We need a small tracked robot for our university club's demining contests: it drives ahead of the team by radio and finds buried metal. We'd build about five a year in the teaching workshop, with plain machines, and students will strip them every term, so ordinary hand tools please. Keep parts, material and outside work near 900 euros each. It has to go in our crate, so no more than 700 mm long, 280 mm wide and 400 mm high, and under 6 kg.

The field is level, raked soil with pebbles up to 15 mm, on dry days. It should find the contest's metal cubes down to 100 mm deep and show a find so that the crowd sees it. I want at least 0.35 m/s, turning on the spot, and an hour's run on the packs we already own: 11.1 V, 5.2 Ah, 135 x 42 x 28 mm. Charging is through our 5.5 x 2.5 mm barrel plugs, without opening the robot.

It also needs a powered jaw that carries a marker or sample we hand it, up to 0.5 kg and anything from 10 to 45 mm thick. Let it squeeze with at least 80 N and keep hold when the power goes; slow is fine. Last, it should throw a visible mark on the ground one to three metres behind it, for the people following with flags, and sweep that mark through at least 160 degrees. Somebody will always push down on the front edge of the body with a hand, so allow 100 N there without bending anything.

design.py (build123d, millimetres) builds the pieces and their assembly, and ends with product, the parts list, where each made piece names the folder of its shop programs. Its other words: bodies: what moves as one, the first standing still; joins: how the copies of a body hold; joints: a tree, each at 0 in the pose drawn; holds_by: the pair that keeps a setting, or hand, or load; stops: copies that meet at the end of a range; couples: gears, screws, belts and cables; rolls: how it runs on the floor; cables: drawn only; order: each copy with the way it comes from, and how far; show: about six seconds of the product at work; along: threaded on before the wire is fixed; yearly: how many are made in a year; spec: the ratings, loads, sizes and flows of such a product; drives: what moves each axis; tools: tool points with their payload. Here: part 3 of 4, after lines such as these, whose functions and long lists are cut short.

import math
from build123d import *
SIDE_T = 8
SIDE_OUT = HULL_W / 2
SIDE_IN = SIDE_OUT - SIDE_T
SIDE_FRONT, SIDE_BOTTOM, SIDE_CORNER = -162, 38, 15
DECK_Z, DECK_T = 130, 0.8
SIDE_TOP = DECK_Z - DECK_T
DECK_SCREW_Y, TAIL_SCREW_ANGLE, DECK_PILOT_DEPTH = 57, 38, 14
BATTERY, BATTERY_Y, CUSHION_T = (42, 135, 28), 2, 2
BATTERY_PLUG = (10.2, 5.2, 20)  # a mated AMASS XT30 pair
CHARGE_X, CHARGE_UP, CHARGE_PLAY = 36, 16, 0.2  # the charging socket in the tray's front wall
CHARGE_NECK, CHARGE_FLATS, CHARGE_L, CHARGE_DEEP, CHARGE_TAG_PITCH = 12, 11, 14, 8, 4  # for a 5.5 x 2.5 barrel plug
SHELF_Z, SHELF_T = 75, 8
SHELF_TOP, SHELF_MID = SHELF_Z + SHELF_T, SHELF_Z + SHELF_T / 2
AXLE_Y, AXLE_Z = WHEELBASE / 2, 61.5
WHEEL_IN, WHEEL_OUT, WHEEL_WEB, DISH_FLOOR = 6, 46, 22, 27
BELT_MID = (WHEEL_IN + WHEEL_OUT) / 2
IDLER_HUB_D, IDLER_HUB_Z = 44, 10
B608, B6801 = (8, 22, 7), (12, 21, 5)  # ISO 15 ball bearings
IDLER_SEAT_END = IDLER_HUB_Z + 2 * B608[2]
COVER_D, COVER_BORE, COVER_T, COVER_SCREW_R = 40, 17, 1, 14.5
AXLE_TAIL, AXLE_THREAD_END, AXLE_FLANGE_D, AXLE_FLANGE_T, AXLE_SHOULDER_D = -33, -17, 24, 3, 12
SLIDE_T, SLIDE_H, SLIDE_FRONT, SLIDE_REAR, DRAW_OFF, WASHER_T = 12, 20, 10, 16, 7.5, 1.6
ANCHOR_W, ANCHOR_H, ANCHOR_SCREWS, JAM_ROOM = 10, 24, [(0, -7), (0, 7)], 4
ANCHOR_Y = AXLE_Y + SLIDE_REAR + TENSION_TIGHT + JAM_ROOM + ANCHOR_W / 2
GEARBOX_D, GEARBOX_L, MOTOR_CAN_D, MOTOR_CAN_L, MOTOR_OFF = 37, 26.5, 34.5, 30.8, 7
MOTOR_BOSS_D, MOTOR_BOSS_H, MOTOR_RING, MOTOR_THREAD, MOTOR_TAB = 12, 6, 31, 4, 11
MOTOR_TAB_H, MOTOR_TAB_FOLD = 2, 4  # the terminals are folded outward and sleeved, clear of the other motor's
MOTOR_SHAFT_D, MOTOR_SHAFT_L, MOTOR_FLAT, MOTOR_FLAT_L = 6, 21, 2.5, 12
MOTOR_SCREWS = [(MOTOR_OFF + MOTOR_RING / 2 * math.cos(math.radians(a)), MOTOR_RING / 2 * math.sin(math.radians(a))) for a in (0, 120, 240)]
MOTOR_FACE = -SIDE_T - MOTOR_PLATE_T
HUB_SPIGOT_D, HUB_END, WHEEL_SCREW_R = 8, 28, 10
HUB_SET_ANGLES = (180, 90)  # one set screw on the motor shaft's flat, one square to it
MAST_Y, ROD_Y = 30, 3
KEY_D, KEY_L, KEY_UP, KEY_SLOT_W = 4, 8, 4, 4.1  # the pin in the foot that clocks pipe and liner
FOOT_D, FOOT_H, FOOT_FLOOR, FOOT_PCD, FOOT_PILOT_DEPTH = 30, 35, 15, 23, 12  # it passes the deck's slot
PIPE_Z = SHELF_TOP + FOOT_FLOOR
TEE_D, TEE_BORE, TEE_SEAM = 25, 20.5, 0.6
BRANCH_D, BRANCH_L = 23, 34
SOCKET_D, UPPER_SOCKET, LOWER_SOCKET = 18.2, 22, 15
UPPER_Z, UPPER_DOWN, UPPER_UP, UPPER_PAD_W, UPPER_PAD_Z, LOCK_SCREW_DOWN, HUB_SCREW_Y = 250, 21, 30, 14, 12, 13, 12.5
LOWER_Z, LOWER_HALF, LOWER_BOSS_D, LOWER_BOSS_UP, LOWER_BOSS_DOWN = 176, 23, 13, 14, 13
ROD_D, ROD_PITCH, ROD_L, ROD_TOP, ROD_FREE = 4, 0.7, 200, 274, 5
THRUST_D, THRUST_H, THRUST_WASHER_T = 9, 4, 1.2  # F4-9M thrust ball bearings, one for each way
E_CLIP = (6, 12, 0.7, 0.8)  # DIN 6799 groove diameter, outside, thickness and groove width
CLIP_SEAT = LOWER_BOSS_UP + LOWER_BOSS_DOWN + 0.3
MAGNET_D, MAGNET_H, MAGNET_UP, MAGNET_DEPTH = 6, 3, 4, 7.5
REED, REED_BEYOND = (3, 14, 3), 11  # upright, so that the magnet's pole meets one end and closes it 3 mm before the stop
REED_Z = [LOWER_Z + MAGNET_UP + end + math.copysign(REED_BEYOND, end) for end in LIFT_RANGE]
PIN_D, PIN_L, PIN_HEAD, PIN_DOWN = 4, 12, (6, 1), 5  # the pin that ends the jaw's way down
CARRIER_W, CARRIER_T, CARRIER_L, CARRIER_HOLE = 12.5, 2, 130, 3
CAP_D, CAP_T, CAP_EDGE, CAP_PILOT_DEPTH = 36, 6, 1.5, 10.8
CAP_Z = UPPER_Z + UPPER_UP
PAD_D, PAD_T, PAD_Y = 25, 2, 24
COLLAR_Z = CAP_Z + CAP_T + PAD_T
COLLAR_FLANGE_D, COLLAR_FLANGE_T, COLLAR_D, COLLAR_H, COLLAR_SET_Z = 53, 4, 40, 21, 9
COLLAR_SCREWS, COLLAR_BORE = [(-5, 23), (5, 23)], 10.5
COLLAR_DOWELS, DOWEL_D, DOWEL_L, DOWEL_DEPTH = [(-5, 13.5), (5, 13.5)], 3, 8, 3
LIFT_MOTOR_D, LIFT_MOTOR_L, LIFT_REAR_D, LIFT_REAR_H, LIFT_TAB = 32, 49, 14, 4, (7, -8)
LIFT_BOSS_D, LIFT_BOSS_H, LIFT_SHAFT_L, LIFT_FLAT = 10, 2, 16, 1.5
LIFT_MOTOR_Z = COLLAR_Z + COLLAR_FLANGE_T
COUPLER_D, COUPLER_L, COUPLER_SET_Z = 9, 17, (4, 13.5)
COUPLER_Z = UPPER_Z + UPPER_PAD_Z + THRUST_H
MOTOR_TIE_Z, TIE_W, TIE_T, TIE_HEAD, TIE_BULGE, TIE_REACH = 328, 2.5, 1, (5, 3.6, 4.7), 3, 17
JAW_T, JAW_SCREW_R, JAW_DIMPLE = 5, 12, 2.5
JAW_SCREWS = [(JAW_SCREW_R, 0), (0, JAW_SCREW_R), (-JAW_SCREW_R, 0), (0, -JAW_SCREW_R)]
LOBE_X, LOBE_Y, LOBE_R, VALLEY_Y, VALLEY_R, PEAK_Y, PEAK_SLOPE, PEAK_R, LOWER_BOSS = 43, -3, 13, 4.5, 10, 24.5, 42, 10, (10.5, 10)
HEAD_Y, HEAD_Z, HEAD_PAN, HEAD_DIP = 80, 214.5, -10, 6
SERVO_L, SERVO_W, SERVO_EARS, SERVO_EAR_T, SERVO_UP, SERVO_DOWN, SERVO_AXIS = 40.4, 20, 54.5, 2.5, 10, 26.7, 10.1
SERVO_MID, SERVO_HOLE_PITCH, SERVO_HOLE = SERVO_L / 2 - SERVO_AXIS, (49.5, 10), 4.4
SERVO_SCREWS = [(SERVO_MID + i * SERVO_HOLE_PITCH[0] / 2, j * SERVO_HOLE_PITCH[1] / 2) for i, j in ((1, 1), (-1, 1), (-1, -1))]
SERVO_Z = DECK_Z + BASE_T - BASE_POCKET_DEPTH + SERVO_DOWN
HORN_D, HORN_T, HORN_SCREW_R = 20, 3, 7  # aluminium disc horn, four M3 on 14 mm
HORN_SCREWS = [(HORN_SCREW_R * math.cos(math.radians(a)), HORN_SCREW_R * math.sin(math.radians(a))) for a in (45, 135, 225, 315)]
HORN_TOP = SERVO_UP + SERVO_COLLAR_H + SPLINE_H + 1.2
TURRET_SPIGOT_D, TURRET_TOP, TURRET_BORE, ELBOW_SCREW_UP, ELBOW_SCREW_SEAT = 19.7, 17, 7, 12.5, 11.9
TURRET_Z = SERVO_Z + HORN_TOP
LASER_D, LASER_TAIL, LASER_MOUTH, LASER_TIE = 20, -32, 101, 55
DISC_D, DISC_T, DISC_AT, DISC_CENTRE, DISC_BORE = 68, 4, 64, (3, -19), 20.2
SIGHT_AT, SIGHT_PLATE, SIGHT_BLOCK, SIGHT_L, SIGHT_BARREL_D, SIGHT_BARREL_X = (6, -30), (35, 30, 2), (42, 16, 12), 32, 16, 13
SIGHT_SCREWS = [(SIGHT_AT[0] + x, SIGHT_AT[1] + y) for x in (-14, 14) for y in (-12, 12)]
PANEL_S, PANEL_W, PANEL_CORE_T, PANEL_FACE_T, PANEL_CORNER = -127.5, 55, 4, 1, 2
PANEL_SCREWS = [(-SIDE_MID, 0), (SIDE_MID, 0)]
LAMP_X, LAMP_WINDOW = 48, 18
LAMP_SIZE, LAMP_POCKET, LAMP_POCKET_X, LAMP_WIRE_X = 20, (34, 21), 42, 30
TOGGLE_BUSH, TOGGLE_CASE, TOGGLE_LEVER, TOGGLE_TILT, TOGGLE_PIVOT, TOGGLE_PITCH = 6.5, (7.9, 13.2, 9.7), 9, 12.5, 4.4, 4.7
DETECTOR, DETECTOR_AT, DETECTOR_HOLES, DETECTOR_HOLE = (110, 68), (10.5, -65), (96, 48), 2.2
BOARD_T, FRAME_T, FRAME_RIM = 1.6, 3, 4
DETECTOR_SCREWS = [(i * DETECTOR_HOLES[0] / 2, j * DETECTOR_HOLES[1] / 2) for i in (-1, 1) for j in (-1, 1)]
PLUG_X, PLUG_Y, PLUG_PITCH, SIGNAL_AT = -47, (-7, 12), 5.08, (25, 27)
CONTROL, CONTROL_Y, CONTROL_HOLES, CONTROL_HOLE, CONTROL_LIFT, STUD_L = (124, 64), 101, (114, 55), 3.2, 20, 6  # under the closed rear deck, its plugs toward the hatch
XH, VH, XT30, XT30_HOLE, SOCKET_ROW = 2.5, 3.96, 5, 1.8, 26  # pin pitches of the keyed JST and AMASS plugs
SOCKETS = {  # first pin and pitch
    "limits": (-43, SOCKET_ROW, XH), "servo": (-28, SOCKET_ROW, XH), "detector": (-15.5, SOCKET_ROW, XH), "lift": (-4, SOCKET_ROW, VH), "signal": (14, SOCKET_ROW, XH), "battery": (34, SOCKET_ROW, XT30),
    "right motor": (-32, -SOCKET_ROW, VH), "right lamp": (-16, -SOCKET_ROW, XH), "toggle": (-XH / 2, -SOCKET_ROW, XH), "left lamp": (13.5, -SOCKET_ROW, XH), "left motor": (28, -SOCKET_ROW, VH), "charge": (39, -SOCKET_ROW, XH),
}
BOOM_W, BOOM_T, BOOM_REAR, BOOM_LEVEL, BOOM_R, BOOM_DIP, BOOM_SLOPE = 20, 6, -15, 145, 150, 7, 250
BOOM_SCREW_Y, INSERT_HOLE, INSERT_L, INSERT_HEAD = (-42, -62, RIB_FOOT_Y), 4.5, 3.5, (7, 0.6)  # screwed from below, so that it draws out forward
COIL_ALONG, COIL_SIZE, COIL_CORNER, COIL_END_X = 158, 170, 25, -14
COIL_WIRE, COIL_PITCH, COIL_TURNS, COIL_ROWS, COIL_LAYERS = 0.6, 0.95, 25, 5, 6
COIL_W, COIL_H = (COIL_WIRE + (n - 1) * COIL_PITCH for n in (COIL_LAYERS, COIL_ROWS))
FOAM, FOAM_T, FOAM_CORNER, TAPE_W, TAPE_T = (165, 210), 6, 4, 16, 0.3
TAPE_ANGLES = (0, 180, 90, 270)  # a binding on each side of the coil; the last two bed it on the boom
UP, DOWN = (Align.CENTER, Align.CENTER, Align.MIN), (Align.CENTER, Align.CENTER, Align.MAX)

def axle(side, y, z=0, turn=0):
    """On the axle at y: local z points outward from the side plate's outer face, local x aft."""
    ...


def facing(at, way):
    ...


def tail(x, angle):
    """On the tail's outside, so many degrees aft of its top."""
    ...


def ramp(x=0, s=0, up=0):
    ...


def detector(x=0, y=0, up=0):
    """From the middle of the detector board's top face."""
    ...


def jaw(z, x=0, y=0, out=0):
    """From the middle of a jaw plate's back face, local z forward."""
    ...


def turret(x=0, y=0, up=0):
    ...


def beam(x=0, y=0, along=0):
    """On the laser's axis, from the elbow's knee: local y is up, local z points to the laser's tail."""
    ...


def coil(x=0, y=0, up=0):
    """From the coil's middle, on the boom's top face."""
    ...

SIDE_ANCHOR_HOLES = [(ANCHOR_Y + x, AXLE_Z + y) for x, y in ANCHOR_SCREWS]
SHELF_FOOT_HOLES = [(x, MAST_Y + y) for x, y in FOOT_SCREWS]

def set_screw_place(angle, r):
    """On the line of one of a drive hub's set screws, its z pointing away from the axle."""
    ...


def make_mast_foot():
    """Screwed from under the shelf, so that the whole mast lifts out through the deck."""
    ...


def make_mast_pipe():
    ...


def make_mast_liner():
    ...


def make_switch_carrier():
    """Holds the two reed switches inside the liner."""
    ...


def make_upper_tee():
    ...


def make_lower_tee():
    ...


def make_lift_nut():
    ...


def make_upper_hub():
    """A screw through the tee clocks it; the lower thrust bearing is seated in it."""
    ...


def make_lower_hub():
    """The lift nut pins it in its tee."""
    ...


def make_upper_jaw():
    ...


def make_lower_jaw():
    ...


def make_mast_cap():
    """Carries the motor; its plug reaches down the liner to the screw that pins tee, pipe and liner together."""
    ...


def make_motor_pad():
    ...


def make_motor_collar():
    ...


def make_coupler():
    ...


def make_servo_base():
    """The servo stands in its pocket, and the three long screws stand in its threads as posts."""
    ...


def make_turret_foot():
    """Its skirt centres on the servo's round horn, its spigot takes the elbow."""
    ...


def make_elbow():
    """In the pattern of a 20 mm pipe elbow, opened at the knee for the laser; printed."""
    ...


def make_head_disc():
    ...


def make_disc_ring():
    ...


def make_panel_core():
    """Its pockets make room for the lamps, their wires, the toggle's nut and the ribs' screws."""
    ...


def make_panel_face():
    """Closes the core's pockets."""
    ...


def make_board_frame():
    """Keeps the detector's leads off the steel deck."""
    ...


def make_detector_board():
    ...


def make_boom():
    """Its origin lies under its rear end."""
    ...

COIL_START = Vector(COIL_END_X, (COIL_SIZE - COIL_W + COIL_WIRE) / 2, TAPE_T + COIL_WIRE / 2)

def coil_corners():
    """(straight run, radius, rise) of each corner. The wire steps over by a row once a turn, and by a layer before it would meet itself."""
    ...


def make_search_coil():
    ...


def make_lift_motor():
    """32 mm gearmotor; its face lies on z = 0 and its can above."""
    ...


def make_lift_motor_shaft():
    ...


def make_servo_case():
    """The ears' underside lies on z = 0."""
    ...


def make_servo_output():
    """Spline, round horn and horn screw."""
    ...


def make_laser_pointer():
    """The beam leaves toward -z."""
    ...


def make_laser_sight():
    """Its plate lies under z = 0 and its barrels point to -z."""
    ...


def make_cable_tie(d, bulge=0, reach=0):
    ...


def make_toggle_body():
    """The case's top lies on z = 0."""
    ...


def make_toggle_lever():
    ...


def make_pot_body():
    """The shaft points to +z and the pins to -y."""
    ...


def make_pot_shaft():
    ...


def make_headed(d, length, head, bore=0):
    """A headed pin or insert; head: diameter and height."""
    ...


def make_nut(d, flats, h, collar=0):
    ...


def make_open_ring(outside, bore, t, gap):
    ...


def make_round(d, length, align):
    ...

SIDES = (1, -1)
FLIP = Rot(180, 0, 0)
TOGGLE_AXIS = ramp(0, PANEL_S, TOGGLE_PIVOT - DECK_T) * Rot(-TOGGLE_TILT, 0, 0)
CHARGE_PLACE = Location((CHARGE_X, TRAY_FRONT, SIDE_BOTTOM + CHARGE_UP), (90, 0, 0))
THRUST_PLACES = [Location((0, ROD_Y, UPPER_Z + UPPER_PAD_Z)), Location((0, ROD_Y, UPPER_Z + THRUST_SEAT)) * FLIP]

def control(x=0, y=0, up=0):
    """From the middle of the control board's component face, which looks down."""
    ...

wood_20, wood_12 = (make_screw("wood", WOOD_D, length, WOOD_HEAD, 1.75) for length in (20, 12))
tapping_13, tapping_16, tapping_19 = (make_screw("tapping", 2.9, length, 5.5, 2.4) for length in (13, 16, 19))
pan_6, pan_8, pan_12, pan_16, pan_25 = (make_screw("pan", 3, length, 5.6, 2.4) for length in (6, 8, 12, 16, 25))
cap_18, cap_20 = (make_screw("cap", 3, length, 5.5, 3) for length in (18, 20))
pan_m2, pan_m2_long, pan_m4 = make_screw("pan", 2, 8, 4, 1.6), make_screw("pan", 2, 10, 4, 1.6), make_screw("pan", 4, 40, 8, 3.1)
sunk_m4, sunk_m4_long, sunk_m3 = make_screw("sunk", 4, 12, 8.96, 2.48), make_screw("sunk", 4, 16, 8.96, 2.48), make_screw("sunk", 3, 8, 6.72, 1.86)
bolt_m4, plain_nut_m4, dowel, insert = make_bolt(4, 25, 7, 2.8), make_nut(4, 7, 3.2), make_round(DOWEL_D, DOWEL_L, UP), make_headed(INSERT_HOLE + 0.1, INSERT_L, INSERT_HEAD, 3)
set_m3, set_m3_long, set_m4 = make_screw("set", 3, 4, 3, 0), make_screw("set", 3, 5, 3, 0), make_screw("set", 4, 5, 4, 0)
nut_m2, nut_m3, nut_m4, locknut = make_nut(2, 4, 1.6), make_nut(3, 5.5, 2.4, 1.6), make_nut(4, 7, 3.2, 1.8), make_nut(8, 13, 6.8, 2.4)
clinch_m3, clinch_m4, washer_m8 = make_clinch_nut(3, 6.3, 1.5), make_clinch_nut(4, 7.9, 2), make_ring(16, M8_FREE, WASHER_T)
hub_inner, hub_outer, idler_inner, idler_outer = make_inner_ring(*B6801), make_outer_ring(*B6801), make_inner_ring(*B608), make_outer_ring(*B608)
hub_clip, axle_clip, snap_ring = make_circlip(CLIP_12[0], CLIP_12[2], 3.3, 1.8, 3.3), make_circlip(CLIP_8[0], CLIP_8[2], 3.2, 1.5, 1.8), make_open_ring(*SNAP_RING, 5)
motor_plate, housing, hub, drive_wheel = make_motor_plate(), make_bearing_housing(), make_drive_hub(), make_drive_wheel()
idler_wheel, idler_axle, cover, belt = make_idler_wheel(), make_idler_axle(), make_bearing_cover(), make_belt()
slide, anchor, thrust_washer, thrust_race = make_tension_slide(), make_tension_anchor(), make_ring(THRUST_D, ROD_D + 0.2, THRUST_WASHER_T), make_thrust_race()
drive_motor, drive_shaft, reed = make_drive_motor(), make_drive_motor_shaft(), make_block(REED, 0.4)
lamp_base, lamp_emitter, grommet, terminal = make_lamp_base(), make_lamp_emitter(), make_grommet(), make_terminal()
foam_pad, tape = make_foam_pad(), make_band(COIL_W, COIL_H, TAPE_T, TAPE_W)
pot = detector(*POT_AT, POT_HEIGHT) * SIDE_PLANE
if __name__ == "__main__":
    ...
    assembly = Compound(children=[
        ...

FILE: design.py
        *[axle(s, -AXLE_Y) * set_screw_place(angle, r + 4) * set_m3 for s in SIDES for angle, r in zip(HUB_SET_ANGLES, (MOTOR_FLAT, MOTOR_SHAFT_D / 2))],  # Hub set screw
        *[axle(s, -AXLE_Y) * drive_wheel for s in SIDES],  # Drive wheel
        *[axle(s, -AXLE_Y, DISH_FLOOR) * Pos(x, 0) * pan_8 for s in SIDES for x in (-WHEEL_SCREW_R, WHEEL_SCREW_R)],  # Wheel screw
        *[axle(s, AXLE_Y) * idler_axle for s in SIDES],  # Idler axle
        *[axle(s, AXLE_Y, -SIDE_T) * slide for s in SIDES],  # Tension slide
        *[axle(s, ANCHOR_Y, -SIDE_T) * anchor for s in SIDES],  # Tension anchor
        *[facing((s * SIDE_OUT, y, z), (s, 0, 0)) * sunk_m4_long for s in SIDES for y, z in SIDE_ANCHOR_HOLES],  # Anchor screw
        *[facing((s * (SIDE_IN - DRAW_OFF), ANCHOR_Y + ANCHOR_W / 2, AXLE_Z), (0, 1, 0)) * bolt_m4 for s in SIDES],  # Draw screw
        *[facing((s * (SIDE_IN - DRAW_OFF), ANCHOR_Y - ANCHOR_W / 2, AXLE_Z), (0, -1, 0)) * plain_nut_m4 for s in SIDES],  # Jam nut
        *[axle(s, AXLE_Y, -SIDE_T - SLIDE_T) * FLIP * washer_m8 for s in SIDES],  # Axle washer
        *[axle(s, AXLE_Y, -SIDE_T - SLIDE_T - WASHER_T) * FLIP * locknut for s in SIDES],  # Axle nut
        *[axle(s, AXLE_Y) * idler_wheel for s in SIDES],  # Idler wheel
        *[axle(s, AXLE_Y, IDLER_HUB_Z + k * B608[2]) * idler_outer for s in SIDES for k in range(2)],  # Idler bearing outer
        *[axle(s, AXLE_Y, IDLER_HUB_Z + k * B608[2]) * idler_inner for s in SIDES for k in range(2)],  # Idler bearing inner
        *[axle(s, AXLE_Y, IDLER_SEAT_END) * axle_clip for s in SIDES],  # Axle circlip
        *[axle(s, AXLE_Y, IDLER_HUB_Z - COVER_T) * cover for s in SIDES],  # Bearing cover
        axle(-1, AXLE_Y, DISH_FLOOR) * cover,  # Bearing cover-3
        *[axle(s, AXLE_Y, DISH_FLOOR + COVER_T * (s < 0)) * Pos(0, y) * pan_25 for s in SIDES for y in (-COVER_SCREW_R, COVER_SCREW_R)],  # Cover screw
        *[axle(s, AXLE_Y, IDLER_HUB_Z - COVER_T) * Pos(0, y) * FLIP * nut_m3 for s in SIDES for y in (-COVER_SCREW_R, COVER_SCREW_R)],  # Cover nut
        *[axle(s, 0, BELT_MID) * belt for s in SIDES],  # Belt

        Location((0, MAST_Y, SHELF_TOP)) * make_mast_foot(),  # Mast foot-1
        *[Location((x, y, SHELF_Z)) * FLIP * tapping_19 for x, y in SHELF_FOOT_HOLES],  # Foot screw
        facing((0, MAST_Y - FOOT_D / 2, PIPE_Z + KEY_UP), (0, 1, 0)) * make_round(KEY_D, KEY_L, UP),  # Foot key-1
        Location((0, MAST_Y, PIPE_Z)) * make_mast_pipe(),  # Mast pipe-1
        Location((0, MAST_Y, PIPE_Z)) * make_mast_liner(),  # Mast liner-1
        Location((0, MAST_Y + CARRIER_T / 2, PIPE_Z), (90, 0, 0)) * make_switch_carrier(),  # Switch carrier-1
        *[Location((0, MAST_Y - CARRIER_T / 2, z), (90, 0, 0)) * reed for z in REED_Z],  # Limit switch
        Location((0, MAST_Y, UPPER_Z)) * make_upper_tee(),  # Upper tee-1
        facing((0, MAST_Y + TEE_D / 2, UPPER_Z - LOCK_SCREW_DOWN), (0, 1, 0)) * pan_25,  # Tee screw-1
        jaw(UPPER_Z) * make_upper_hub(),  # Upper hub-1
        Location((0, HUB_SCREW_Y, UPPER_Z + UPPER_PAD_Z)) * wood_12,  # Hub screw-1
        jaw(UPPER_Z) * make_upper_jaw(),  # Upper jaw-1
        Location((0, MAST_Y, LOWER_Z)) * make_lower_tee(),  # Lower tee-1
        facing((0, MAST_Y + LOWER_SOCKET + MAGNET_DEPTH - BRANCH_L, LOWER_Z + MAGNET_UP), (0, -1, 0)) * make_round(MAGNET_D, MAGNET_H, UP),  # Magnet-1
        facing((0, MAST_Y + LOWER_SOCKET + PIN_HEAD[1] - BRANCH_L, LOWER_Z - PIN_DOWN), (0, -1, 0)) * make_headed(PIN_D, PIN_L, PIN_HEAD),  # Stop pin-1
        jaw(LOWER_Z) * make_lower_hub(),  # Lower hub-1
        jaw(LOWER_Z) * make_lower_jaw(),  # Lower jaw-1
        *[jaw(z, x, y, JAW_T) * wood_12 for z in (UPPER_Z, LOWER_Z) for x, y in JAW_SCREWS],  # Jaw screw
        Location((0, ROD_Y, LOWER_Z + LOWER_BOSS_UP)) * make_lift_nut(),  # Lift nut-1
        Location((0, ROD_Y, LOWER_Z + LOWER_BOSS_UP - CLIP_SEAT - E_CLIP[2]), (0, 0, 90)) * make_open_ring(E_CLIP[1], E_CLIP[0], E_CLIP[2], 5.2),  # Nut clip-1
        *[place * thrust_washer for place in THRUST_PLACES],  # Thrust bearing seat
        *[place * thrust_race for place in THRUST_PLACES],  # Thrust bearing race
        THRUST_PLACES[1] * Pos(0, 0, THRUST_H) * nut_m4,  # Thrust nut-1
        Location((0, ROD_Y, ROD_TOP)) * make_round(ROD_D, ROD_L, DOWN),  # Lift rod-1
        Location((0, ROD_Y, COUPLER_Z)) * make_coupler(),  # Coupler-1
        *[facing((0, ROD_Y - r - 5, COUPLER_Z + z), (0, -1, 0)) * set_m3_long for r, z in zip((ROD_D / 2, LIFT_FLAT), COUPLER_SET_Z)],  # Coupler screw
        Location((0, MAST_Y, CAP_Z)) * make_mast_cap(),  # Mast cap-1

        *[Location((x, ROD_Y + y, CAP_Z + CAP_T - DOWEL_DEPTH)) * dowel for x, y in COLLAR_DOWELS],  # Collar dowel
        Location((0, PAD_Y, CAP_Z + CAP_T)) * make_motor_pad(),  # Motor pad-1
        Location((0, ROD_Y, COLLAR_Z)) * make_motor_collar(),  # Motor collar-1
        *[Location((x, ROD_Y + y, LIFT_MOTOR_Z)) * tapping_16 for x, y in COLLAR_SCREWS],  # Collar screw
        *[facing((s * (LIFT_MOTOR_D / 2 + 5), ROD_Y, COLLAR_Z + COLLAR_SET_Z), (s, 0, 0)) * set_m4 for s in SIDES],  # Collar set screw
        Location((0, ROD_Y, LIFT_MOTOR_Z)) * make_lift_motor(),  # Lift motor-1
        Location((0, ROD_Y, LIFT_MOTOR_Z), (0, 0, 90)) * FLIP * make_lift_motor_shaft(),  # Lift motor shaft-1
        Location((0, ROD_Y, MOTOR_TIE_Z)) * make_cable_tie(LIFT_MOTOR_D, TIE_BULGE, TIE_REACH),  # Motor tie-1

        Location((0, HEAD_Y, DECK_Z)) * make_servo_base(),  # Servo base-1
        Location((0, HEAD_Y, SERVO_Z)) * make_servo_case(),  # Servo-1
        turret(0, 0, -HORN_TOP) * make_servo_output(),  # Servo horn-1
        *[Location((x, HEAD_Y + y, SERVO_Z + SERVO_EAR_T)) * pan_m4 for x, y in SERVO_SCREWS],  # Servo screw
        *[Location((x, HEAD_Y + y, SERVO_Z)) * FLIP * plain_nut_m4 for x, y in SERVO_SCREWS],  # Ear nut
        *[Location((x, HEAD_Y + y, SIDE_TOP)) * FLIP * nut_m4 for x, y in SERVO_SCREWS],  # Servo nut
        turret() * make_turret_foot(),  # Turret foot-1
        *[turret(x, y, TURRET_TOP) * cap_20 for x, y in HORN_SCREWS],  # Horn screw
        turret(0, 0, HEAD_Z - TURRET_Z) * make_elbow(),  # Elbow-1
        turret(0, -ELBOW_SCREW_SEAT, ELBOW_SCREW_UP) * Rot(90, 0, 0) * sunk_m3,  # Elbow screw-1
        beam() * make_laser_pointer(),  # Laser pointer-1
        beam(0, 0, LASER_TIE) * Rot(0, 0, 180) * make_cable_tie(LASER_D),  # Laser tie-1
        beam(0, 0, DISC_AT) * make_disc_ring(),  # Disc ring-1
        beam(0, 0, DISC_AT + DISC_T) * make_head_disc(),  # Head disc-1
        beam(*SIGHT_AT, DISC_AT + DISC_T) * make_laser_sight(),  # Laser sight-1
        *[beam(x, y, DISC_AT + DISC_T + SIGHT_PLATE[2]) * FLIP * pan_12 for x, y in SIGHT_SCREWS],  # Sight screw
        *[beam(x, y, DISC_AT) * nut_m3 for x, y in SIGHT_SCREWS],  # Sight nut

        ramp(0, PANEL_S) * make_panel_core(),  # Panel core-1
        ramp(0, PANEL_S, PANEL_CORE_T) * make_panel_face(),  # Panel face-1
        *[ramp(x, PANEL_S + y, PANEL_CORE_T + PANEL_FACE_T) * pan_m2_long for x, y in PANEL_SCREWS],  # Panel screw
        *[ramp(x, PANEL_S + y, -DECK_T) * FLIP * nut_m2 for x, y in PANEL_SCREWS],  # Panel nut
        *[ramp(s * LAMP_WIRE_X, PANEL_S) * grommet for s in SIDES],  # Grommet
        *[ramp(s * LAMP_X, PANEL_S) * lamp_base for s in SIDES],  # Lamp
        *[ramp(s * LAMP_X, PANEL_S) * lamp_emitter for s in SIDES],  # Lamp emitter
        ramp(0, PANEL_S, -DECK_T) * make_toggle_body(),  # Toggle switch-1
        TOGGLE_AXIS * make_toggle_lever(),  # Toggle lever-1
        ramp(0, PANEL_S) * make_nut(6, 10, 3),  # Toggle nut-1
        ramp(*DETECTOR_AT) * make_board_frame(),  # Board frame-1
        detector(0, 0, -BOARD_T) * make_detector_board(),  # Detector board-1
        *[detector(x, y) * pan_m2 for x, y in DETECTOR_SCREWS],  # Detector screw
        *[detector(x, y, -BOARD_T - FRAME_T - DECK_T) * FLIP * nut_m2 for x, y in DETECTOR_SCREWS],  # Detector nut
        *[detector(PLUG_X, y) * terminal for y in PLUG_Y],  # Detector plug
        pot * make_pot_body(),  # Potentiometer-1
        pot * make_pot_shaft(),  # Potentiometer knob-1

        Location((0, BOOM_REAR, SHELF_TOP)) * make_boom(),  # Boom-1
        *[Location((0, y, SHELF_TOP + BOOM_T)) * insert for y in BOOM_SCREW_Y],  # Boom insert
        *[Location((0, y, SHELF_Z)) * FLIP * pan_16 for y in BOOM_SCREW_Y],  # Boom screw
        coil() * make_search_coil(),  # Search coil-1
        *[coil() * Rot(0, 0, angle) * Pos(COIL_SIZE / 2, 0, TAPE_T + COIL_H / 2) * tape for angle in TAPE_ANGLES],  # Coil tape
        coil(0, 0, COIL_H + 2 * TAPE_T) * foam_pad,  # Foam pad-1
        coil(0, 0, -BOOM_T - FOAM_T) * Rot(0, 0, 90) * foam_pad,  # Foam pad-2
    ])


# ================================================================ product
def made(material, finish):
    return {"material": material, "finish": finish}


def bought(name, finish=None, material=None, grams=None, **more):
    return {key: value for key, value in {"bought": name, "finish": finish, "material": material, "grams": grams, **more}.items() if value is not None}


def thread(d, pitch, start, end, male=False):
    return {"male": male, "d": d, "pitch": pitch, "from": list(start), "to": list(end)}


def copies(name, count, first=1):
    return [f"{name}-{k}" for k in range(first, first + count)]


def own(name, side, count=1):
    """The copies on one side: 0 for +x, 1 for -x."""
    return copies(name, count, 1 + side * count)


def at(place):
    return [round(v, 3) for v in place.position]


def way(place, local=(0, 0, 1)):
    return [round(v, 5) for v in (place * Pos(*local)).position - place.position]


def put(names, direction, travel):
    return {"put": [names] if isinstance(names, str) else names, "from": list(direction), "travel": travel}


MADE = {
    "Deck": made("stainless steel 304", "stainless steel"),
    "Right side": made("HDPE", "#b9b7b0 plastic"),
    "Left side": made("HDPE", "#b9b7b0 plastic"),
    "Floor tray": made("aluminium 5052-H32", "aluminium"),
    "Battery hatch": made("aluminium 5052-H32", "aluminium"),
    "Battery cushion": made("foam", "white plastic"),
    "Shelf": made("HDPE", "#b9b7b0 plastic"),
    "Front bar": made("HDPE", "#b9b7b0 plastic"),
    "Motor plate": made("aluminium 5052-H32", "aluminium"),
    "Bearing housing": made("aluminium 6061-T6", "aluminium"),
    "Drive hub": made("stainless steel 303", "steel"),
    "Drive wheel": made("PA6", "#e6e0cc plastic"),
    "Idler wheel": made("PA6", "#e6e0cc plastic"),
    "Idler axle": {**made("stainless steel 303", "steel"), "threads": [thread(8, 1.25, (0, 0, AXLE_TAIL), (0, 0, AXLE_THREAD_END), True)]},
    "Bearing cover": made("stainless steel 304", "stainless steel"),
    "Mast foot": made("PVC", "#55595c plastic"),
    "Mast pipe": made("PVC", "#494c4e plastic"),
    "Switch carrier": made("acrylic", "clear"),
    "Upper tee": made("PA12", "#55595c plastic"),
    "Lower tee": made("PA12", "#55595c plastic"),
    "Lift nut": made("phosphor bronze", "bronze"),
    "Upper hub": made("PA6", "#f0eee2 plastic"),
    "Lower hub": made("PA6", "#f0eee2 plastic"),
    "Upper jaw": made("HDPE", "#d8d6ca plastic"),
    "Lower jaw": made("HDPE", "#d8d6ca plastic"),
    "Mast cap": made("PVC", "white plastic"),
    "Motor pad": made("acrylic", "#4fa565 plastic"),
    "Motor collar": made("aluminium 6061-T6", "aluminium"),
    "Coupler": made("free-cutting steel 11SMnPb30", "blackened steel"),
    "Servo base": made("ABS", "black plastic"),
    "Turret foot": made("PVC", "black plastic"),
    "Elbow": made("PA12", "black plastic"),
    "Head disc": made("acrylic", "clear"),
    "Disc ring": made("ABS", "white plastic"),
    "Panel core": made("ABS", "white plastic"),
    "Panel face": made("ABS", "#2e3032 plastic"),
    "Board frame": made("acrylic", "#c8342e plastic"),
    "Detector board": made("FR4", "#cdbba4 plastic"),
    "Control board": made("FR4", "green plastic"),
    "Boom": made("maple", "maple"),
    "Search coil": made("copper", "copper"),
    "Foam pad": made("foam", "white plastic"),
    "Nose rib": made("HDPE", "black plastic"),
    "Tension slide": made("aluminium 6061-T6", "aluminium"),
    "Tension anchor": made("aluminium 6061-T6", "aluminium"),
    "Mast liner": made("aluminium 6061-T6", "aluminium"),
}

DRIVE_MOTOR = "gear motor 37 mm, 12 V, 131:1, 76 rpm, 1 N m, 57 long"  # the strong winding, 5.5 A at stall; its gears bear 2.5 N m for moments
LIFT_MOTOR = "gear motor 32 mm, 12 V, 300 rpm, 0.12 N m at 0.6 A"
SERVO = "standard-size servo with aluminium disc horn, metal gears, 180 degrees, 0.9 N m at 5 V"
LAMP = "power LED module 20 x 20, white, 9 V, run at 1.5 W"
TOGGLE = "sub-miniature toggle switch M6, on-off, SPST, 3 A"
POT = "rotary potentiometer 16 mm, 100k linear, board pins, with knob"
CHARGE = "DC barrel socket, panel 5.5 x 2.5, M12, 24 V 5 A"
THRUST = "thrust ball bearing F4-9M, 4 x 9 x 4, 640 N"
STANDOFF_THREADS = [thread(3, 0.5, (0, 0, 0), (0, 0, -STUD_L), True), thread(3, 0.5, (0, 0, CONTROL_LIFT), (0, 0, CONTROL_LIFT - STUD_L - 1))]
# Machine screws and set screws in tapped metal, and the M2 screws, go in with medium threadlocker.
BOUGHT = {
    "Drive motor": bought(DRIVE_MOTOR, "zinc steel", "steel", 185, threads=[thread(3, 0.5, (x, y, 0), (x, y, -MOTOR_THREAD)) for x, y in MOTOR_SCREWS]),
    "Drive motor shaft": bought(DRIVE_MOTOR, "steel", "steel", 7),
    "Lift motor": bought(LIFT_MOTOR, "#6a6a62 paint", "steel", 150),
    "Lift motor shaft": bought(LIFT_MOTOR, "steel", "steel", 2),
    "Servo": bought(SERVO, "black plastic", "pa6, glass-filled", 53),
    "Servo horn": bought(SERVO, "black paint", "aluminium", 4, threads=[thread(3, 0.5, (x, y, HORN_TOP), (x, y, HORN_TOP - HORN_T)) for x, y in HORN_SCREWS]),
    "Belt": bought("timing belt T10, slit 34 wide, endless, 800 long, 80 teeth, with a cross-grooved 1.6 mm rubber cover", "#38393a rubber", "rubber", 165, flexible=True),
    "Battery": bought("lithium polymer battery pack 11.1 V, 5.2 Ah, 135 x 42 x 28, with protection board and thermistor", "blue plastic", "lithium cells", 400),
    "Battery strap": bought("hook-and-loop strap 12 x 200", "black fabric", "fabric", 2, flexible=True),
    "Battery plug": bought("XT30 plug and socket, mated, 15 A", "#d8c020 plastic", "PA66", 2),
    "Charge socket": bought(CHARGE, "black plastic", "pa6, glass-filled", 2.01, threads=[thread(CHARGE_NECK, 1, (0, 0, -CHARGE_L), (0, 0, 0), True)]),
    "Charge contacts": bought(CHARGE, "nickel", "brass, nickel-plated", 0.55),
    "Charge nut": bought("panel nut M12 x 1, 14 across flats", "nickel", "brass, nickel-plated", 2.07, threads=[thread(CHARGE_NECK, 1, (0, 0, 0), (0, 0, 4.3))]),
    "Grommet": bought("rubber grommet for a 4 mm hole, 4 x 2.5, 1 mm panel", "black rubber", "rubber", 0.1, flexible=True),
    "Laser pointer": bought("laser pointer 20 x 133, 1 mW, with its own cell", "black paint", "aluminium", 70),
    "Laser sight": bought("two-barrel laser sight, 1 mW, with its own cells", "black paint", "aluminium", 35),
    "Motor tie": bought("cable tie 2.5 x 160, nylon, 80 N", "natural white nylon", "pa66", 0.45, flexible=True),
    "Laser tie": bought("cable tie 2.5 x 100, nylon, 80 N", "natural white nylon", "pa66", 0.3, flexible=True),
    "Coil tape": bought("insulating tape, 16 wide", "#34508c plastic", "PVC", 0.1, flexible=True),
    "Lamp": bought(LAMP, "white plastic", "aluminium", 2),
    "Lamp emitter": bought(LAMP, "#f2e850 plastic", "silicone", 0.2),
    "Toggle switch": bought(TOGGLE, "nickel plated", "brass", 3, threads=[thread(6, 0.75, (0, 0, 0.5), (0, 0, TOGGLE_BUSH), True)]),
    "Toggle lever": bought(TOGGLE, "chrome", "brass", 0.7),
    "Potentiometer": bought(POT, "#b5a878 paint", "zinc steel", 6.5),
    "Potentiometer knob": bought(POT, "#a8aaa6 plastic", "pom", 1.6),
    "Detector plug": bought("pluggable terminal block, 2 poles, 5.08 mm, header and screw plug, 12 A", "#6cba86 plastic", "PA66", 4.5),
    "Limit switch": bought("moulded reed switch 14 x 3 x 3, 0.5 A", "black plastic", "epoxy", 0.3),
    "Magnet": bought("MAGNET 6x3"),
    "Hub bearing outer": bought("BEARING 6801"),
    "Hub bearing inner": bought("BEARING 6801"),
    "Idler bearing outer": bought("BEARING 608"),  # with C3 play, as the nylon seat squeezes the ring
    "Idler bearing inner": bought("BEARING 608"),
    "Thrust bearing seat": bought(THRUST, "steel", "bearing steel", 0.4),
    "Thrust bearing race": bought(THRUST, "steel", "bearing steel", 0.7),
    "Lift rod": bought(f"ROD M4x{ROD_L}", "zinc steel"),
    "Housing ring": bought("bore snap ring SB 21 x 1", "blackened spring steel", "spring steel", 0.7, flexible=True),
    "Hub circlip": bought("shaft circlip DIN 471 12 x 1, groove 11.5 x 1.1", "blackened spring steel", "spring steel", 0.5, flexible=True),
    "Axle circlip": bought("shaft circlip DIN 471 8 x 0.8, groove 7.6 x 0.9", "blackened spring steel", "spring steel", 0.2, flexible=True),
    "Nut clip": bought("DIN6799 6"),
    "Board standoff": bought(f"male-female hexagon standoff M3 x {CONTROL_LIFT} + 6", "brass", "brass", 4.3, threads=STANDOFF_THREADS),
    "Boom insert": bought("headed press-in insert M3, knurled, for a 4.5 mm hole", "brass", "brass", 0.45, threads=[thread(3, 0.5, (0, 0, INSERT_HEAD[1]), (0, 0, -INSERT_L))]),
    "Axle washer": bought("ISO7089 M8"),
    "Axle nut": bought("ISO7040 M8"),
    "Tray nut": bought("CLINCH M4"),
    "Hatch nut": bought("CLINCH M3"),
    "Toggle nut": bought("ISO4035 M6x0.75"),
    **{name: bought("ISO4032 M2") for name in ("Detector nut", "Panel nut")},
    **{name: bought("ISO10511 M3") for name in ("Cover nut", "Sight nut")},
    **{name: bought("ISO10511 M4") for name in ("Servo nut", "Thrust nut")},
    **{name: bought("ISO4032 M4") for name in ("Ear nut", "Jam nut")},
    "Stop pin": bought(f"clevis pin ISO2341 A {PIN_D} x {PIN_L}, zinc-plated", "zinc steel", "free-cutting steel", 1.4),
    "Foot key": bought(f"ISO2338 {KEY_D}x{KEY_L}"),
    "Collar dowel": bought(f"ISO2338 {DOWEL_D}x{DOWEL_L}"),
    "Draw screw": bought("ISO4017 M4x25"),
    "Anchor screw": bought("ISO10642 M4x16", "blackened steel"),
    "Tray screw": bought("ISO10642 M4x12", "blackened steel"),
    "Side screw": bought("WOOD 3.5x20", "blackened steel"),
    **{name: bought("WOOD 3.5x12", "blackened steel") for name in ("Jaw screw", "Hub screw")},
    "Boom screw": bought("ISO7045 M3x16"),
    "Deck screw": bought("TAPPING 2.9x13", "brass"),
    "Rib screw": bought("TAPPING 2.9x13"),
    **{name: bought("TAPPING 2.9x19") for name in ("Foot screw", "Bar screw")},
    "Tee screw": bought("ISO7045 M3x25", "blackened steel"),
    "Collar screw": bought("TAPPING 2.9x16"),
    "Horn screw": bought("ISO4762 M3x20"),
    "Elbow screw": bought("ISO10642 M3x8", "blackened steel"),
    "Motor screw": bought("ISO10642 M3x8"),
    "Housing screw": bought("ISO4762 M3x18"),
    "Hatch screw": bought("ISO7045 M3x6"),
    "Board screw": bought("ISO7045 M3x6"),
    "Wheel screw": bought("ISO7045 M3x8"),
    "Sight screw": bought("ISO7045 M3x12"),
    "Cover screw": bought("ISO7045 M3x25"),
    "Servo screw": bought("ISO7045 M4x40"),
    "Detector screw": bought("ISO7045 M2x8", "blackened steel"),
    "Panel screw": bought("ISO7045 M2x10", "blackened steel"),
    "Hub set screw": bought("ISO4026 M3x4"),
    "Coupler screw": bought("ISO4026 M3x5", "blackened steel"),
    "Collar set screw": bought("ISO4026 M4x5", "blackened steel"),
}

HANDS = ("left", "right")  # as the robot drives: its left is +x
UPWARD, AFT, FORWARD, DOWNWARD = (0, 0, 1), (0, 1, 0), (0, -1, 0), (0, 0, -1)
OFF_RAMP, UNDER_RAMP, WITH_BEAM, AGAINST_BEAM, OFF_BOOM = way(ramp()), way(ramp(), DOWNWARD), way(beam(), DOWNWARD), way(beam()), way(coil())


def side_steps(k):
    """One side plate with its drive and its tensioner's anchor, built on the bench."""
    out, inward = (SIDES[k], 0, 0), (-SIDES[k], 0, 0)
    outer, inner = own("Hub bearing outer", k, 2), own("Hub bearing inner", k, 2)
    return [
        {"group": f"{HANDS[k]} housing", "steps": [
            {"put": own("Bearing housing", k)},
            *[put(list(rings), out, 20) for rings in zip(outer, inner)],
            put(own("Housing ring", k), out, 10), put(own("Drive hub", k), out, 30), put(own("Hub circlip", k), inward, 20)]},
        {"group": f"{HANDS[k]} motor", "steps": [
            {"put": own("Drive motor", k) + own("Drive motor shaft", k)}, put(own("Motor plate", k), out, 30), put(own("Motor screw", k, 3), out, 25)]},
        {"group": f"{HANDS[k]} side", "steps": [
            {"put": [f"{HANDS[k].capitalize()} side-1"]},
            put(f"@{HANDS[k]} housing", out, 15), put(f"@{HANDS[k]} motor", inward, 25),
            put(own("Housing screw", k, 4), out, 30), *[put(screw, way(axle(SIDES[k], 0) * set_screw_place(angle, 0)), 25) for screw, angle in zip(own("Hub set screw", k, 2), HUB_SET_ANGLES)],
            put(own("Tension anchor", k), inward, 10), put(own("Anchor screw", k, 2), out, 20)]},
    ]


def wheel_steps(k):
    out, inward = (SIDES[k], 0, 0), (-SIDES[k], 0, 0)
    outer, inner = own("Idler bearing outer", k, 2), own("Idler bearing inner", k, 2)
    return [
        {"group": f"{HANDS[k]} idler", "steps": [
            {"put": own("Idler wheel", k)},
            *[put(list(rings), inward, 25) for rings in zip(outer[::-1], inner[::-1])],
            put(own("Bearing cover", k), inward, 10), *([put("Bearing cover-3", out, 25)] if k else []),
            put(own("Cover screw", k, 2), out, 45), put(own("Cover nut", k, 2), inward, 15)]},
        put(own("Idler axle", k), out, 40), put(own("Tension slide", k), inward, 30),
        put(f"@{HANDS[k]} idler", out, 55), put(own("Axle circlip", k), out, 30),
        put(own("Drive wheel", k), out, 30), put(own("Wheel screw", k, 2), out, 30),
        {"put": own("Belt", k), "in_place": "wound"},  # endless: laid over both wheels with the axle slid forward
        put(own("Jam nut", k), inward, 15), put(own("Draw screw", k), AFT, 30), put(own("Axle washer", k), inward, 20), put(own("Axle nut", k), inward, 20),  # drawn taut, then locked
    ]


ORDER = [
    *side_steps(0), *side_steps(1),
    {"put": ["Floor tray-1"]},
    put(copies("Hatch nut", 6), UPWARD, 10), *[put(own("Tray nut", k, 4), (-SIDES[k], 0, 0), 10) for k in (0, 1)],
    put(["Charge socket-1", "Charge contacts-1"], FORWARD, 25), put("Charge nut-1", AFT, 25),
    put("@left side", (1, 0, 0), 80), put(own("Tray screw", 0, 4), (1, 0, 0), 15),
    put(["Shelf-1", "Front bar-1"], UPWARD, 90), put(own("Side screw", 0, 7), (1, 0, 0), 25),
    put("@right side", (-1, 0, 0), 80), put(own("Tray screw", 1, 4) + own("Side screw", 1, 7), (-1, 0, 0), 25),
    *wheel_steps(0), *wheel_steps(1),
    put(copies("Board standoff", 4), UPWARD, 50),
    {"group": "control", "steps": [{"put": ["Control board-1"]}, put("Battery plug-1", DOWNWARD, 10)]},
    put("@control", UPWARD, 60), put(copies("Board screw", 4), UPWARD, 10),
    {"group": "detector", "steps": [{"put": ["Detector board-1"]}, put(copies("Detector plug", 2), OFF_RAMP, 10), put(["Potentiometer-1", "Potentiometer knob-1"], OFF_RAMP, 10)]},
    {"group": "deck", "steps": [
        {"put": ["Deck-1"]},
        {"put": ["Toggle switch-1", "Toggle lever-1"], "path": [way(ramp(), (0, 0, -TOGGLE_BUSH)), way(TOGGLE_AXIS, (0, 0, -15))]},
        {"put": ["Toggle nut-1"], "path": [way(ramp(), (0, 0, TOGGLE_BUSH)), way(TOGGLE_AXIS, (0, 0, 15))]},
        *[put([f"Lamp-{k}", f"Lamp emitter-{k}"], OFF_RAMP, 10) for k in (1, 2)],
        put(copies("Grommet", 2), OFF_RAMP, 8), put(copies("Nose rib", 2), DOWNWARD, 125), put(copies("Rib screw", 4), OFF_RAMP, 15),
        put(["Panel core-1", "Board frame-1"], OFF_RAMP, 20), put("Panel face-1", OFF_RAMP, 20), put(copies("Panel screw", 2), OFF_RAMP, 15), put(copies("Panel nut", 2), UNDER_RAMP, 8),
        put("@detector", OFF_RAMP, 20), put(copies("Detector screw", 4), OFF_RAMP, 25), put(copies("Detector nut", 4), UNDER_RAMP, 8),
        put("Servo base-1", UPWARD, 10), put(["Servo-1", "Servo horn-1"], UPWARD, 10),
        put("Ear nut-1", (1, 0, 0), 15), put(copies("Ear nut", 2, 2), (-1, 0, 0), 15),  # each screw is run in until its head meets the ear, then its nut is run up finger-tight, with threadlocker
        put(copies("Servo screw", 3), UPWARD, 60), put(copies("Servo nut", 3), DOWNWARD, 12)]},
    {"put": ["@deck"], "path": [[0, 7, 12], [0, 0, 110]]},
    put(copies("Deck screw", 2), UPWARD, 15), put(copies("Deck screw", 2, 3), way(tail(0, TAIL_SCREW_ANGLE)), 15), put(copies("Bar screw", 2), DOWNWARD, 50),
    put("Turret foot-1", UPWARD, 10), put(copies("Horn screw", 4), UPWARD, 25),
    {"group": "sight", "steps": [
        {"put": ["Head disc-1"]}, put("Laser sight-1", WITH_BEAM, 10), put(copies("Sight screw", 4), WITH_BEAM, 45), put(copies("Sight nut", 4), AGAINST_BEAM, 10)]},
    {"group": "head", "steps": [
        {"put": ["Elbow-1"]}, put("Laser pointer-1", WITH_BEAM, 80), put("Disc ring-1", WITH_BEAM, 45), put("@sight", WITH_BEAM, 45), {"put": ["Laser tie-1"], "in_place": "tied"}]},
    put("@head", UPWARD, 50), put("Elbow screw-1", way(turret(), FORWARD), 12),
    {"group": "limits", "steps": [{"put": ["Switch carrier-1"]}, put(copies("Limit switch", 2), FORWARD, 10)]},
    {"group": "slider", "steps": [{"put": ["Lower tee-1"]}, put("Magnet-1", FORWARD, 25)]},
    {"group": "lower jaw", "steps": [{"put": ["Lower hub-1"]}, put("Lower jaw-1", FORWARD, 20), put(copies("Jaw screw", 4, 5), FORWARD, 25)]},
    {"group": "rod", "steps": [{"put": ["Lift rod-1"]}, put("Thrust nut-1", UPWARD, 40), put(["Thrust bearing seat-2", "Thrust bearing race-2"], UPWARD, 35)]},
    {"group": "upper jaw", "steps": [
        {"put": ["Upper tee-1"]}, put("Upper hub-1", FORWARD, 30), put("Hub screw-1", UPWARD, 35), put("Upper jaw-1", FORWARD, 20), put(copies("Jaw screw", 4), FORWARD, 25),
        put("@rod", DOWNWARD, 50), put(["Thrust bearing seat-1", "Thrust bearing race-1"], UPWARD, 25),
        put("Coupler-1", UPWARD, 20), put("Coupler screw-1", FORWARD, 6)]},  # the coupler is screwed down until the bearings have no play
    {"group": "mast", "steps": [
        {"put": ["Mast foot-1"]}, put("Foot key-1", FORWARD, 12), put("Mast pipe-1", UPWARD, 30), put("Mast liner-1", UPWARD, 180), put("@limits", UPWARD, 180),
        put("@slider", UPWARD, 125), put("Stop pin-1", FORWARD, 30), put("@lower jaw", FORWARD, 25), put("Lift nut-1", UPWARD, 45), put("Nut clip-1", (1, 0, 0), 20),
        put("@upper jaw", UPWARD, 200), put("Mast cap-1", UPWARD, 55), put("Tee screw-1", AFT, 30),
        put(copies("Collar dowel", 2), UPWARD, 10), put("Motor pad-1", UPWARD, 10), put("Motor collar-1", UPWARD, 10), put(copies("Collar screw", 2), UPWARD, 35),
        put(["Lift motor-1", "Lift motor shaft-1"], UPWARD, 40), put("Coupler screw-2", FORWARD, 30),
        *[put(own("Collar set screw", k), (SIDES[k], 0, 0), 12) for k in (0, 1)],
        {"put": ["Motor tie-1"], "in_place": "tied"}]},
    put("@mast", UPWARD, 160), put(copies("Foot screw", 4), DOWNWARD, 50),
    {"group": "coil", "steps": [{"put": ["Search coil-1"]}, {"put": copies("Coil tape", 4), "in_place": "wound"}]},
    {"group": "boom", "steps": [
        {"put": ["Boom-1"]}, put(copies("Boom insert", 3), UPWARD, 10), put("@coil", OFF_BOOM, 20), put("Foam pad-1", OFF_BOOM, 20), put("Foam pad-2", way(coil(), DOWNWARD), 10)]},
    put("@boom", FORWARD, 200), put(copies("Boom screw", 3), DOWNWARD, 50),
    # Every lead hangs down to the open hatch, and is plugged in through it.
    {"group": "battery", "steps": [{"put": ["Battery hatch-1"]}, put("Battery cushion-1", UPWARD, 10), put("Battery-1", UPWARD, 10), {"put": copies("Battery strap", 2), "in_place": "threaded"}]},
    put("@battery", DOWNWARD, 35), put(copies("Hatch screw", 6), DOWNWARD, 10),
]

# ---------------------------------------------------------------- wiring
def wire(d, colour, *corners, bend=12):
    """One core on the hull, through its corners, each rounded to about the radius bend, or less where its neighbours are too close."""
    points = [corner.position if isinstance(corner, Location) else Vector(corner) for corner in corners]
    legs = [b - a for a, b in zip(points, points[1:])]
    halves = [0, *(math.tan(math.radians(a.get_angle(b)) / 2) for a, b in zip(legs, legs[1:])), 0]
    radii = [0.98 * leg.length / (a + b) for leg, a, b in zip(legs, halves, halves[1:])]
    marks = [(points[0], legs[0])]
    for k in range(1, len(legs)):
        into, out, r = legs[k - 1].normalized(), legs[k].normalized(), min(max(bend, d / (halves[k] or 1)), radii[k - 1], radii[k])
        crown = points[k] + (out - into).normalized() * r * (math.hypot(1, halves[k]) - 1)
        marks += [(points[k] - into * r * halves[k], into), (crown, into + out), (points[k] + out * r * halves[k], out)]
    marks.append((points[-1], legs[-1]))
    marks = [mark for mark, after in zip(marks, marks[1:]) if (after[0] - mark[0]).length > d / 2 or mark is marks[0]] + marks[-1:]
    return {"d": d, "finish": colour, "through": [["hull", [round(v, 2) for v in p], [round(v, 3) for v in t.normalized()]] for p, t in marks]}


def socket(name, pin, z):
    """The last two corners of a core that rises from height z into a socket of the control board."""
    first, row, pitch = SOCKETS[name]
    end = control(first + pin * pitch, row, BATTERY_PLUG[2] * (name == "battery")).position
    return Vector(end.X, end.Y, z), end


def to_board(name, pin, x, y, top, z):
    """From height top down through a window of the shelf at (x, y), then aft beside the battery at height z."""
    under, end = socket(name, pin, z)
    return (x, y, top), (x, y, z), (x, min(under.Y, CONTROL_Y), z), under, end


def plug(k, pin, out):
    """So far out from a wire entry of the detector's front (0) or rear (1) plug."""
    return detector(PLUG_X - 16 - out, PLUG_Y[k] + (pin - 0.5) * PLUG_PITCH, 4.5)


RED, BLACK, BLUE, YELLOW, ORANGE, BROWN = (f"{colour} plastic" for colour in ("#c62828", "black", "#2c5cb4", "#d8d020", "#e2552c", "#5a3424"))
TAB_Z, TAB_Y, TAB_X = LIFT_MOTOR_Z + LIFT_MOTOR_L + 3, ROD_Y + LIFT_TAB[1], SIDE_OUT + MOTOR_FACE - GEARBOX_L - MOTOR_CAN_L - MOTOR_TAB_H
TIE_Y = ROD_Y - TIE_REACH - 0.4

LEAD_Z, BOOM_TOP = SIDE_BOTTOM + 14, SHELF_TOP + BOOM_T
COIL_ENDS = [COIL_START, COIL_START + Vector(0, COIL_W - COIL_WIRE, sum(rise for run, r, rise in coil_corners()))]

# Rails: 11.1 V, 9 A from the battery through a resettable fuse and the main relay; 5 V, 2 A from a step-down module for the servo;
#   9 V, 0.5 A from a regulator of its own for the detector; the controller makes its own 5 V, and 3.3 V, 50 mA for the radio.
# Toggle: behind a 0.5 A fuse. It charges the bus through 5.6 ohm and feeds the relay's coil, which the controller switches on once the bus is up.
#   Off, it cuts both, and so all drives.
# Battery: 1.5 mm2, with slack to lay the hatch beside the robot. It is charged in place, 12.6 V, 2 A, from the front socket through a 2.6 A fuse.
# Left and right drive motor: a DRV8871 each, limited to 2.9 A (2.2 N m), red and black 0.5 mm2.
# Lift motor: a DRV8871, limited to 0.64 A (150 N at the jaw), two blue 0.75 mm2.
# Servo: 5 V and a timer pin, three cores. Lamps: one MOSFET, a resistor and a pair each.
# Reed switches: two inputs, a pair each, down through the mast's foot.
# Detector: 9 V through a 0.5 A fuse on yellow and blue; the search coil on its own two ends, sleeved and glued along the boom.
#   Its echo comes back on orange as a pulse that the controller times: 0.12 ms over clear ground, longer over metal.
# The drives have no brakes or encoders. The controller's program is not part of this design.
CABLES = [
    *[wire(2.6, colour, (XT30 * k, BATTERY_Y + BATTERY[1] / 2, LEAD_Z), (XT30 * k, 84 + 4 * k, LEAD_Z - 8), (-36 + 4 * k, 92 + 4 * k, 43), (-36 + 4 * k, 143 - 4 * k, 43), (39 - XT30 * k, 143 - 4 * k, 43), (39 - XT30 * k, 96, 43), (39 - XT30 * k, 96, 68), *socket("battery", 1 - k, 68))
      for k, colour in enumerate((RED, BLACK))],
    *[wire(1.4, colour, CHARGE_PLACE * Pos(0, -k * CHARGE_TAG_PITCH, -CHARGE_L - 3), (CHARGE_X, -127 + 2 * k, SIDE_BOTTOM + CHARGE_UP - k * CHARGE_TAG_PITCH), (CHARGE_X, -127 + 2 * k, 90 - 2 * k), *to_board("charge", k, 42 + 2 * k, -50, 90 - 2 * k, 48), bend=6)
      for k, colour in enumerate((RED, BLACK))],
    *[wire(1.8, colour, (s * TAB_X, y, AXLE_Z), (s * 2, y, 70 + 3 * k), (s * 2, -77 + 4 * k, 70 + 3 * k), (s * (27.5 - 2.5 * k), -77 + 4 * k, 48), (s * (27.5 - 2.5 * k), CONTROL_Y, 48), *socket(name, 1 - k if s > 0 else k, 48), bend=8)
      for s, name in zip(SIDES, ("left motor", "right motor")) for k, (colour, y) in enumerate(zip((RED, BLACK), (MOTOR_OFF - AXLE_Y + MOTOR_TAB, MOTOR_OFF - AXLE_Y - MOTOR_TAB)))],
    wire(2, BLUE, (-LIFT_TAB[0], TAB_Y, TAB_Z - 2), (-LIFT_TAB[0], TAB_Y, TAB_Z + 5), (9, -19, TAB_Z + 3), (-1.2, TIE_Y - 0.3, 334), (-1.2, TIE_Y, 323), (-9, -21, 309), (-14, -24, 288), (-17, -6, 272), (-15, -4, 215), (-15, -4, 152), (-8, -8, 122), *to_board("lift", 0, 27, -16, 104, 58)),
    wire(2, BLUE, (LIFT_TAB[0], TAB_Y, TAB_Z - 2), (LIFT_TAB[0], TAB_Y, TAB_Z + 6), (20, -21, TAB_Z + 3), (1.2, TIE_Y - 0.3, 333), (1.2, TIE_Y, 323), (-4, -22, 308), (2, -28, 288), (17, -6, 272), (15, -4, 215), (15, -4, 152), (10, -8, 124), *to_board("lift", 1, 27, -12, 108, 61)),
    *[wire(1.2, colour, (SERVO_MID - SERVO_L / 2, HEAD_Y, DECK_Z + 8 + 1.3 * k), (-25 - 1.3 * k, HEAD_Y, DECK_Z + 8 + 1.3 * k), (-20 - 1.3 * k, 56, DECK_Z + 12 + 1.3 * k), (-13, 39.5 - 1.3 * k, DECK_Z + 8 + 1.3 * k), (-13, 39.5 - 1.3 * k, 124 - 1.3 * k), (x, 63, 116 - 1.3 * k), (x, 63, 76), *socket("servo", k, 76))
      for k, (colour, x) in enumerate(zip((BROWN, RED, ORANGE), (-28, -25.5, -23)))],
    *[wire(1, BLACK, (0.6 * side, MAST_Y - 2.5, z), (0.6 * side, MAST_Y - 2.5, z - 5), (x, MAST_Y - 2, z - 20), (x, MAST_Y - 2, 70.5 + k), (x, 62 + x, 70.5 + k), (-43 + XH * k, 62 + x, 70.5 + k), *socket("limits", k, 70.5 + k))
      for k, (side, x, z) in enumerate((side, side * (0.6 + 2 * n), z - REED[1] / 2) for n, z in enumerate(REED_Z) for side in SIDES)],
    *[wire(1, colour, ramp(s * (LAMP_X - 9), PANEL_S + 1.1 * (k - 0.5), 1.6), ramp(s * LAMP_WIRE_X, PANEL_S + 1.1 * (k - 0.5), 3.4), ramp(s * LAMP_WIRE_X, PANEL_S + 1.1 * (k - 0.5), -40 + 2 * k), *to_board(name, k, s * (30 + 1.5 * k), -48, 100 + 2 * k, 52 + k), bend=3.2)
      for s, name in zip(SIDES, ("left lamp", "right lamp")) for k, colour in enumerate((RED, BLACK))],
    *[wire(1.4, RED, ramp(0, PANEL_S + k * TOGGLE_PITCH, -DECK_T - TOGGLE_CASE[2] - 3), ramp(0, PANEL_S + k * TOGGLE_PITCH, -40 + 4 * k), *to_board("toggle", k, -36 + 2 * k, -42, 108 + 3 * k, 55)) for k in (0, 1)],
    wire(1.9, YELLOW, plug(0, 0, 0), plug(0, 0, 17), ramp(-66, -38, 7), ramp(-44, -23, 4), ramp(-13, -24, 5), (-9, -18, 122), *to_board("detector", 0, -27, -20, 108, 63), bend=20),
    wire(1.9, BLUE, plug(0, 1, 0), plug(0, 1, 11), ramp(-61, -40, 10), ramp(-44, -26, 7), ramp(-10, -28, 7), (-5, -21, 121), *to_board("detector", 1, -27, -26, 106, 60), bend=20),
    wire(1.2, ORANGE, detector(*SIGNAL_AT), detector(*SIGNAL_AT, 4), ramp(33, -16, 8), (26, -2, 152), (12.5, 8, 146), (12.5, 8, 118), *to_board("signal", 0, 30, -10, 112, 64)),

    *[wire(1, BROWN, coil(*end), coil(COIL_END_X + 3 + k, end.Y, end.Z + 2 * k - 1.4), coil(COIL_END_X + 2, COIL_SIZE / 2 + 8, 3 * k - 0.8), coil(COIL_END_X + 2, COIL_SIZE / 2 + 14, 1 + k), coil(x, COIL_SIZE / 2 + 24, 0.9), (x, BOOM_REAR - BOOM_LEVEL - 11, BOOM_TOP + 0.7), (x, -6, BOOM_TOP + 0.7),
           (-12, 10 + 1.5 * k, 104), (-12, 10 + 1.5 * k, 138 + k), ramp(-54, -8, 14 + k), plug(1, k, 8 - 3 * k) * Pos(0, 6, 8), plug(1, k, 8 - 3 * k), plug(1, k, 0))
      for k, (x, end) in enumerate(zip((-7.2, -6), COIL_ENDS))],
]

JAW_CREST = jaw(LOWER_Z, 0, PEAK_Y + PEAK_R - PEAK_R / math.cos(math.radians(PEAK_SLOPE)), JAW_T / 2)
product = {
    "name": "Tracked mine-detection robot",
    "yearly": 5,
    "pieces": {**{name: {"folder": name.lower().replace(" ", "_"), **entry} for name, entry in MADE.items()}, **BOUGHT},
    "bodies": {
        "hull": ["Floor tray-1"],
        **{f"{hand} drive wheel": sum((own(name, k, n) for name, n in (("Drive wheel", 1), ("Wheel screw", 2), ("Drive hub", 1), ("Hub circlip", 1), ("Hub set screw", 2), ("Hub bearing inner", 2), ("Drive motor shaft", 1))), []) for k, hand in enumerate(HANDS)},
        **{f"{hand} idler wheel": sum((own(name, k, n) for name, n in (("Idler wheel", 1), ("Bearing cover", 1), ("Cover screw", 2), ("Cover nut", 2), ("Idler bearing outer", 2))), []) + ["Bearing cover-3"] * k for k, hand in enumerate(HANDS)},
        "lift screw": ["Lift rod-1", "Coupler-1", *copies("Coupler screw", 2), "Lift motor shaft-1", *copies("Thrust bearing race", 2), "Thrust nut-1"],
        "sliding jaw": ["Lower tee-1", "Magnet-1", "Stop pin-1", "Lower hub-1", "Lower jaw-1", *copies("Jaw screw", 4, 5), "Lift nut-1", "Nut clip-1"],
        "head": ["Servo horn-1", "Turret foot-1", *copies("Horn screw", 4), "Elbow-1", "Elbow screw-1", "Laser pointer-1", "Laser tie-1", "Disc ring-1", "Head disc-1", "Laser sight-1", *copies("Sight screw", 4), *copies("Sight nut", 4)],
        "toggle": ["Toggle lever-1"],
        "knob": ["Potentiometer knob-1"],
    },
    "joins": [
        *[[nut, "Floor tray-1", "press"] for nut in copies("Tray nut", 8) + copies("Hatch nut", 6)],
        *[[ring, holder, "press"] for k in (0, 1) for name, seat in (("Hub bearing inner", "Drive hub"), ("Idler bearing outer", "Idler wheel")) for ring in own(name, k, 2) for holder in own(seat, k)],  # the rings that turn
        *[[insert_copy, "Boom-1", "press"] for insert_copy in copies("Boom insert", 3)],
        ["Mast pipe-1", "Mast foot-1", "glue"],  # solvent cement
        ["Lift rod-1", "Coupler-1", "glue"],  # screwed in, with threadlocker
        ["Switch carrier-1", "Mast liner-1", "glue"],  # silicone, once the switching points are set
        *[[lamp, "Deck-1", "glue"] for lamp in copies("Lamp", 2)],  # thermal adhesive
        *[[a, b, "glue"] for a, b in (  # double-sided tape
            ("Panel core-1", "Deck-1"), ("Panel face-1", "Panel core-1"), ("Battery cushion-1", "Battery hatch-1"),
            ("Foam pad-1", "Coil tape-3"), ("Foam pad-1", "Coil tape-4"), ("Foam pad-2", "Boom-1"))],
        *[[tape_copy, "Search coil-1", "glue"] for tape_copy in copies("Coil tape", 4)],  # self-adhesive
        *[[a, b, "glue"] for a, b in (  # epoxy
            ("Foot key-1", "Mast foot-1"), ("Mast liner-1", "Mast pipe-1"), ("Magnet-1", "Lower tee-1"),
            ("Limit switch-1", "Switch carrier-1"), ("Limit switch-2", "Switch carrier-1"), ("Coil tape-3", "Boom-1"), ("Coil tape-4", "Boom-1"),
            ("Laser pointer-1", "Elbow-1"), ("Disc ring-1", "Laser pointer-1"), ("Head disc-1", "Laser pointer-1"), ("Head disc-1", "Disc ring-1"),
            *[(nut, "Deck-1") for nut in copies("Detector nut", 4)])],
        *[[part, "Detector board-1", "solder"] for part in ("Detector plug-1", "Detector plug-2", "Potentiometer-1")],
        ["Battery plug-1", "Control board-1", "solder"],
        ["Motor tie-1", "Lift motor-1", "tie"], ["Laser tie-1", "Laser pointer-1", "tie"],
        *[[strap_copy, held, "tie"] for strap_copy in copies("Battery strap", 2) for held in ("Battery-1", "Battery hatch-1")],
    ],
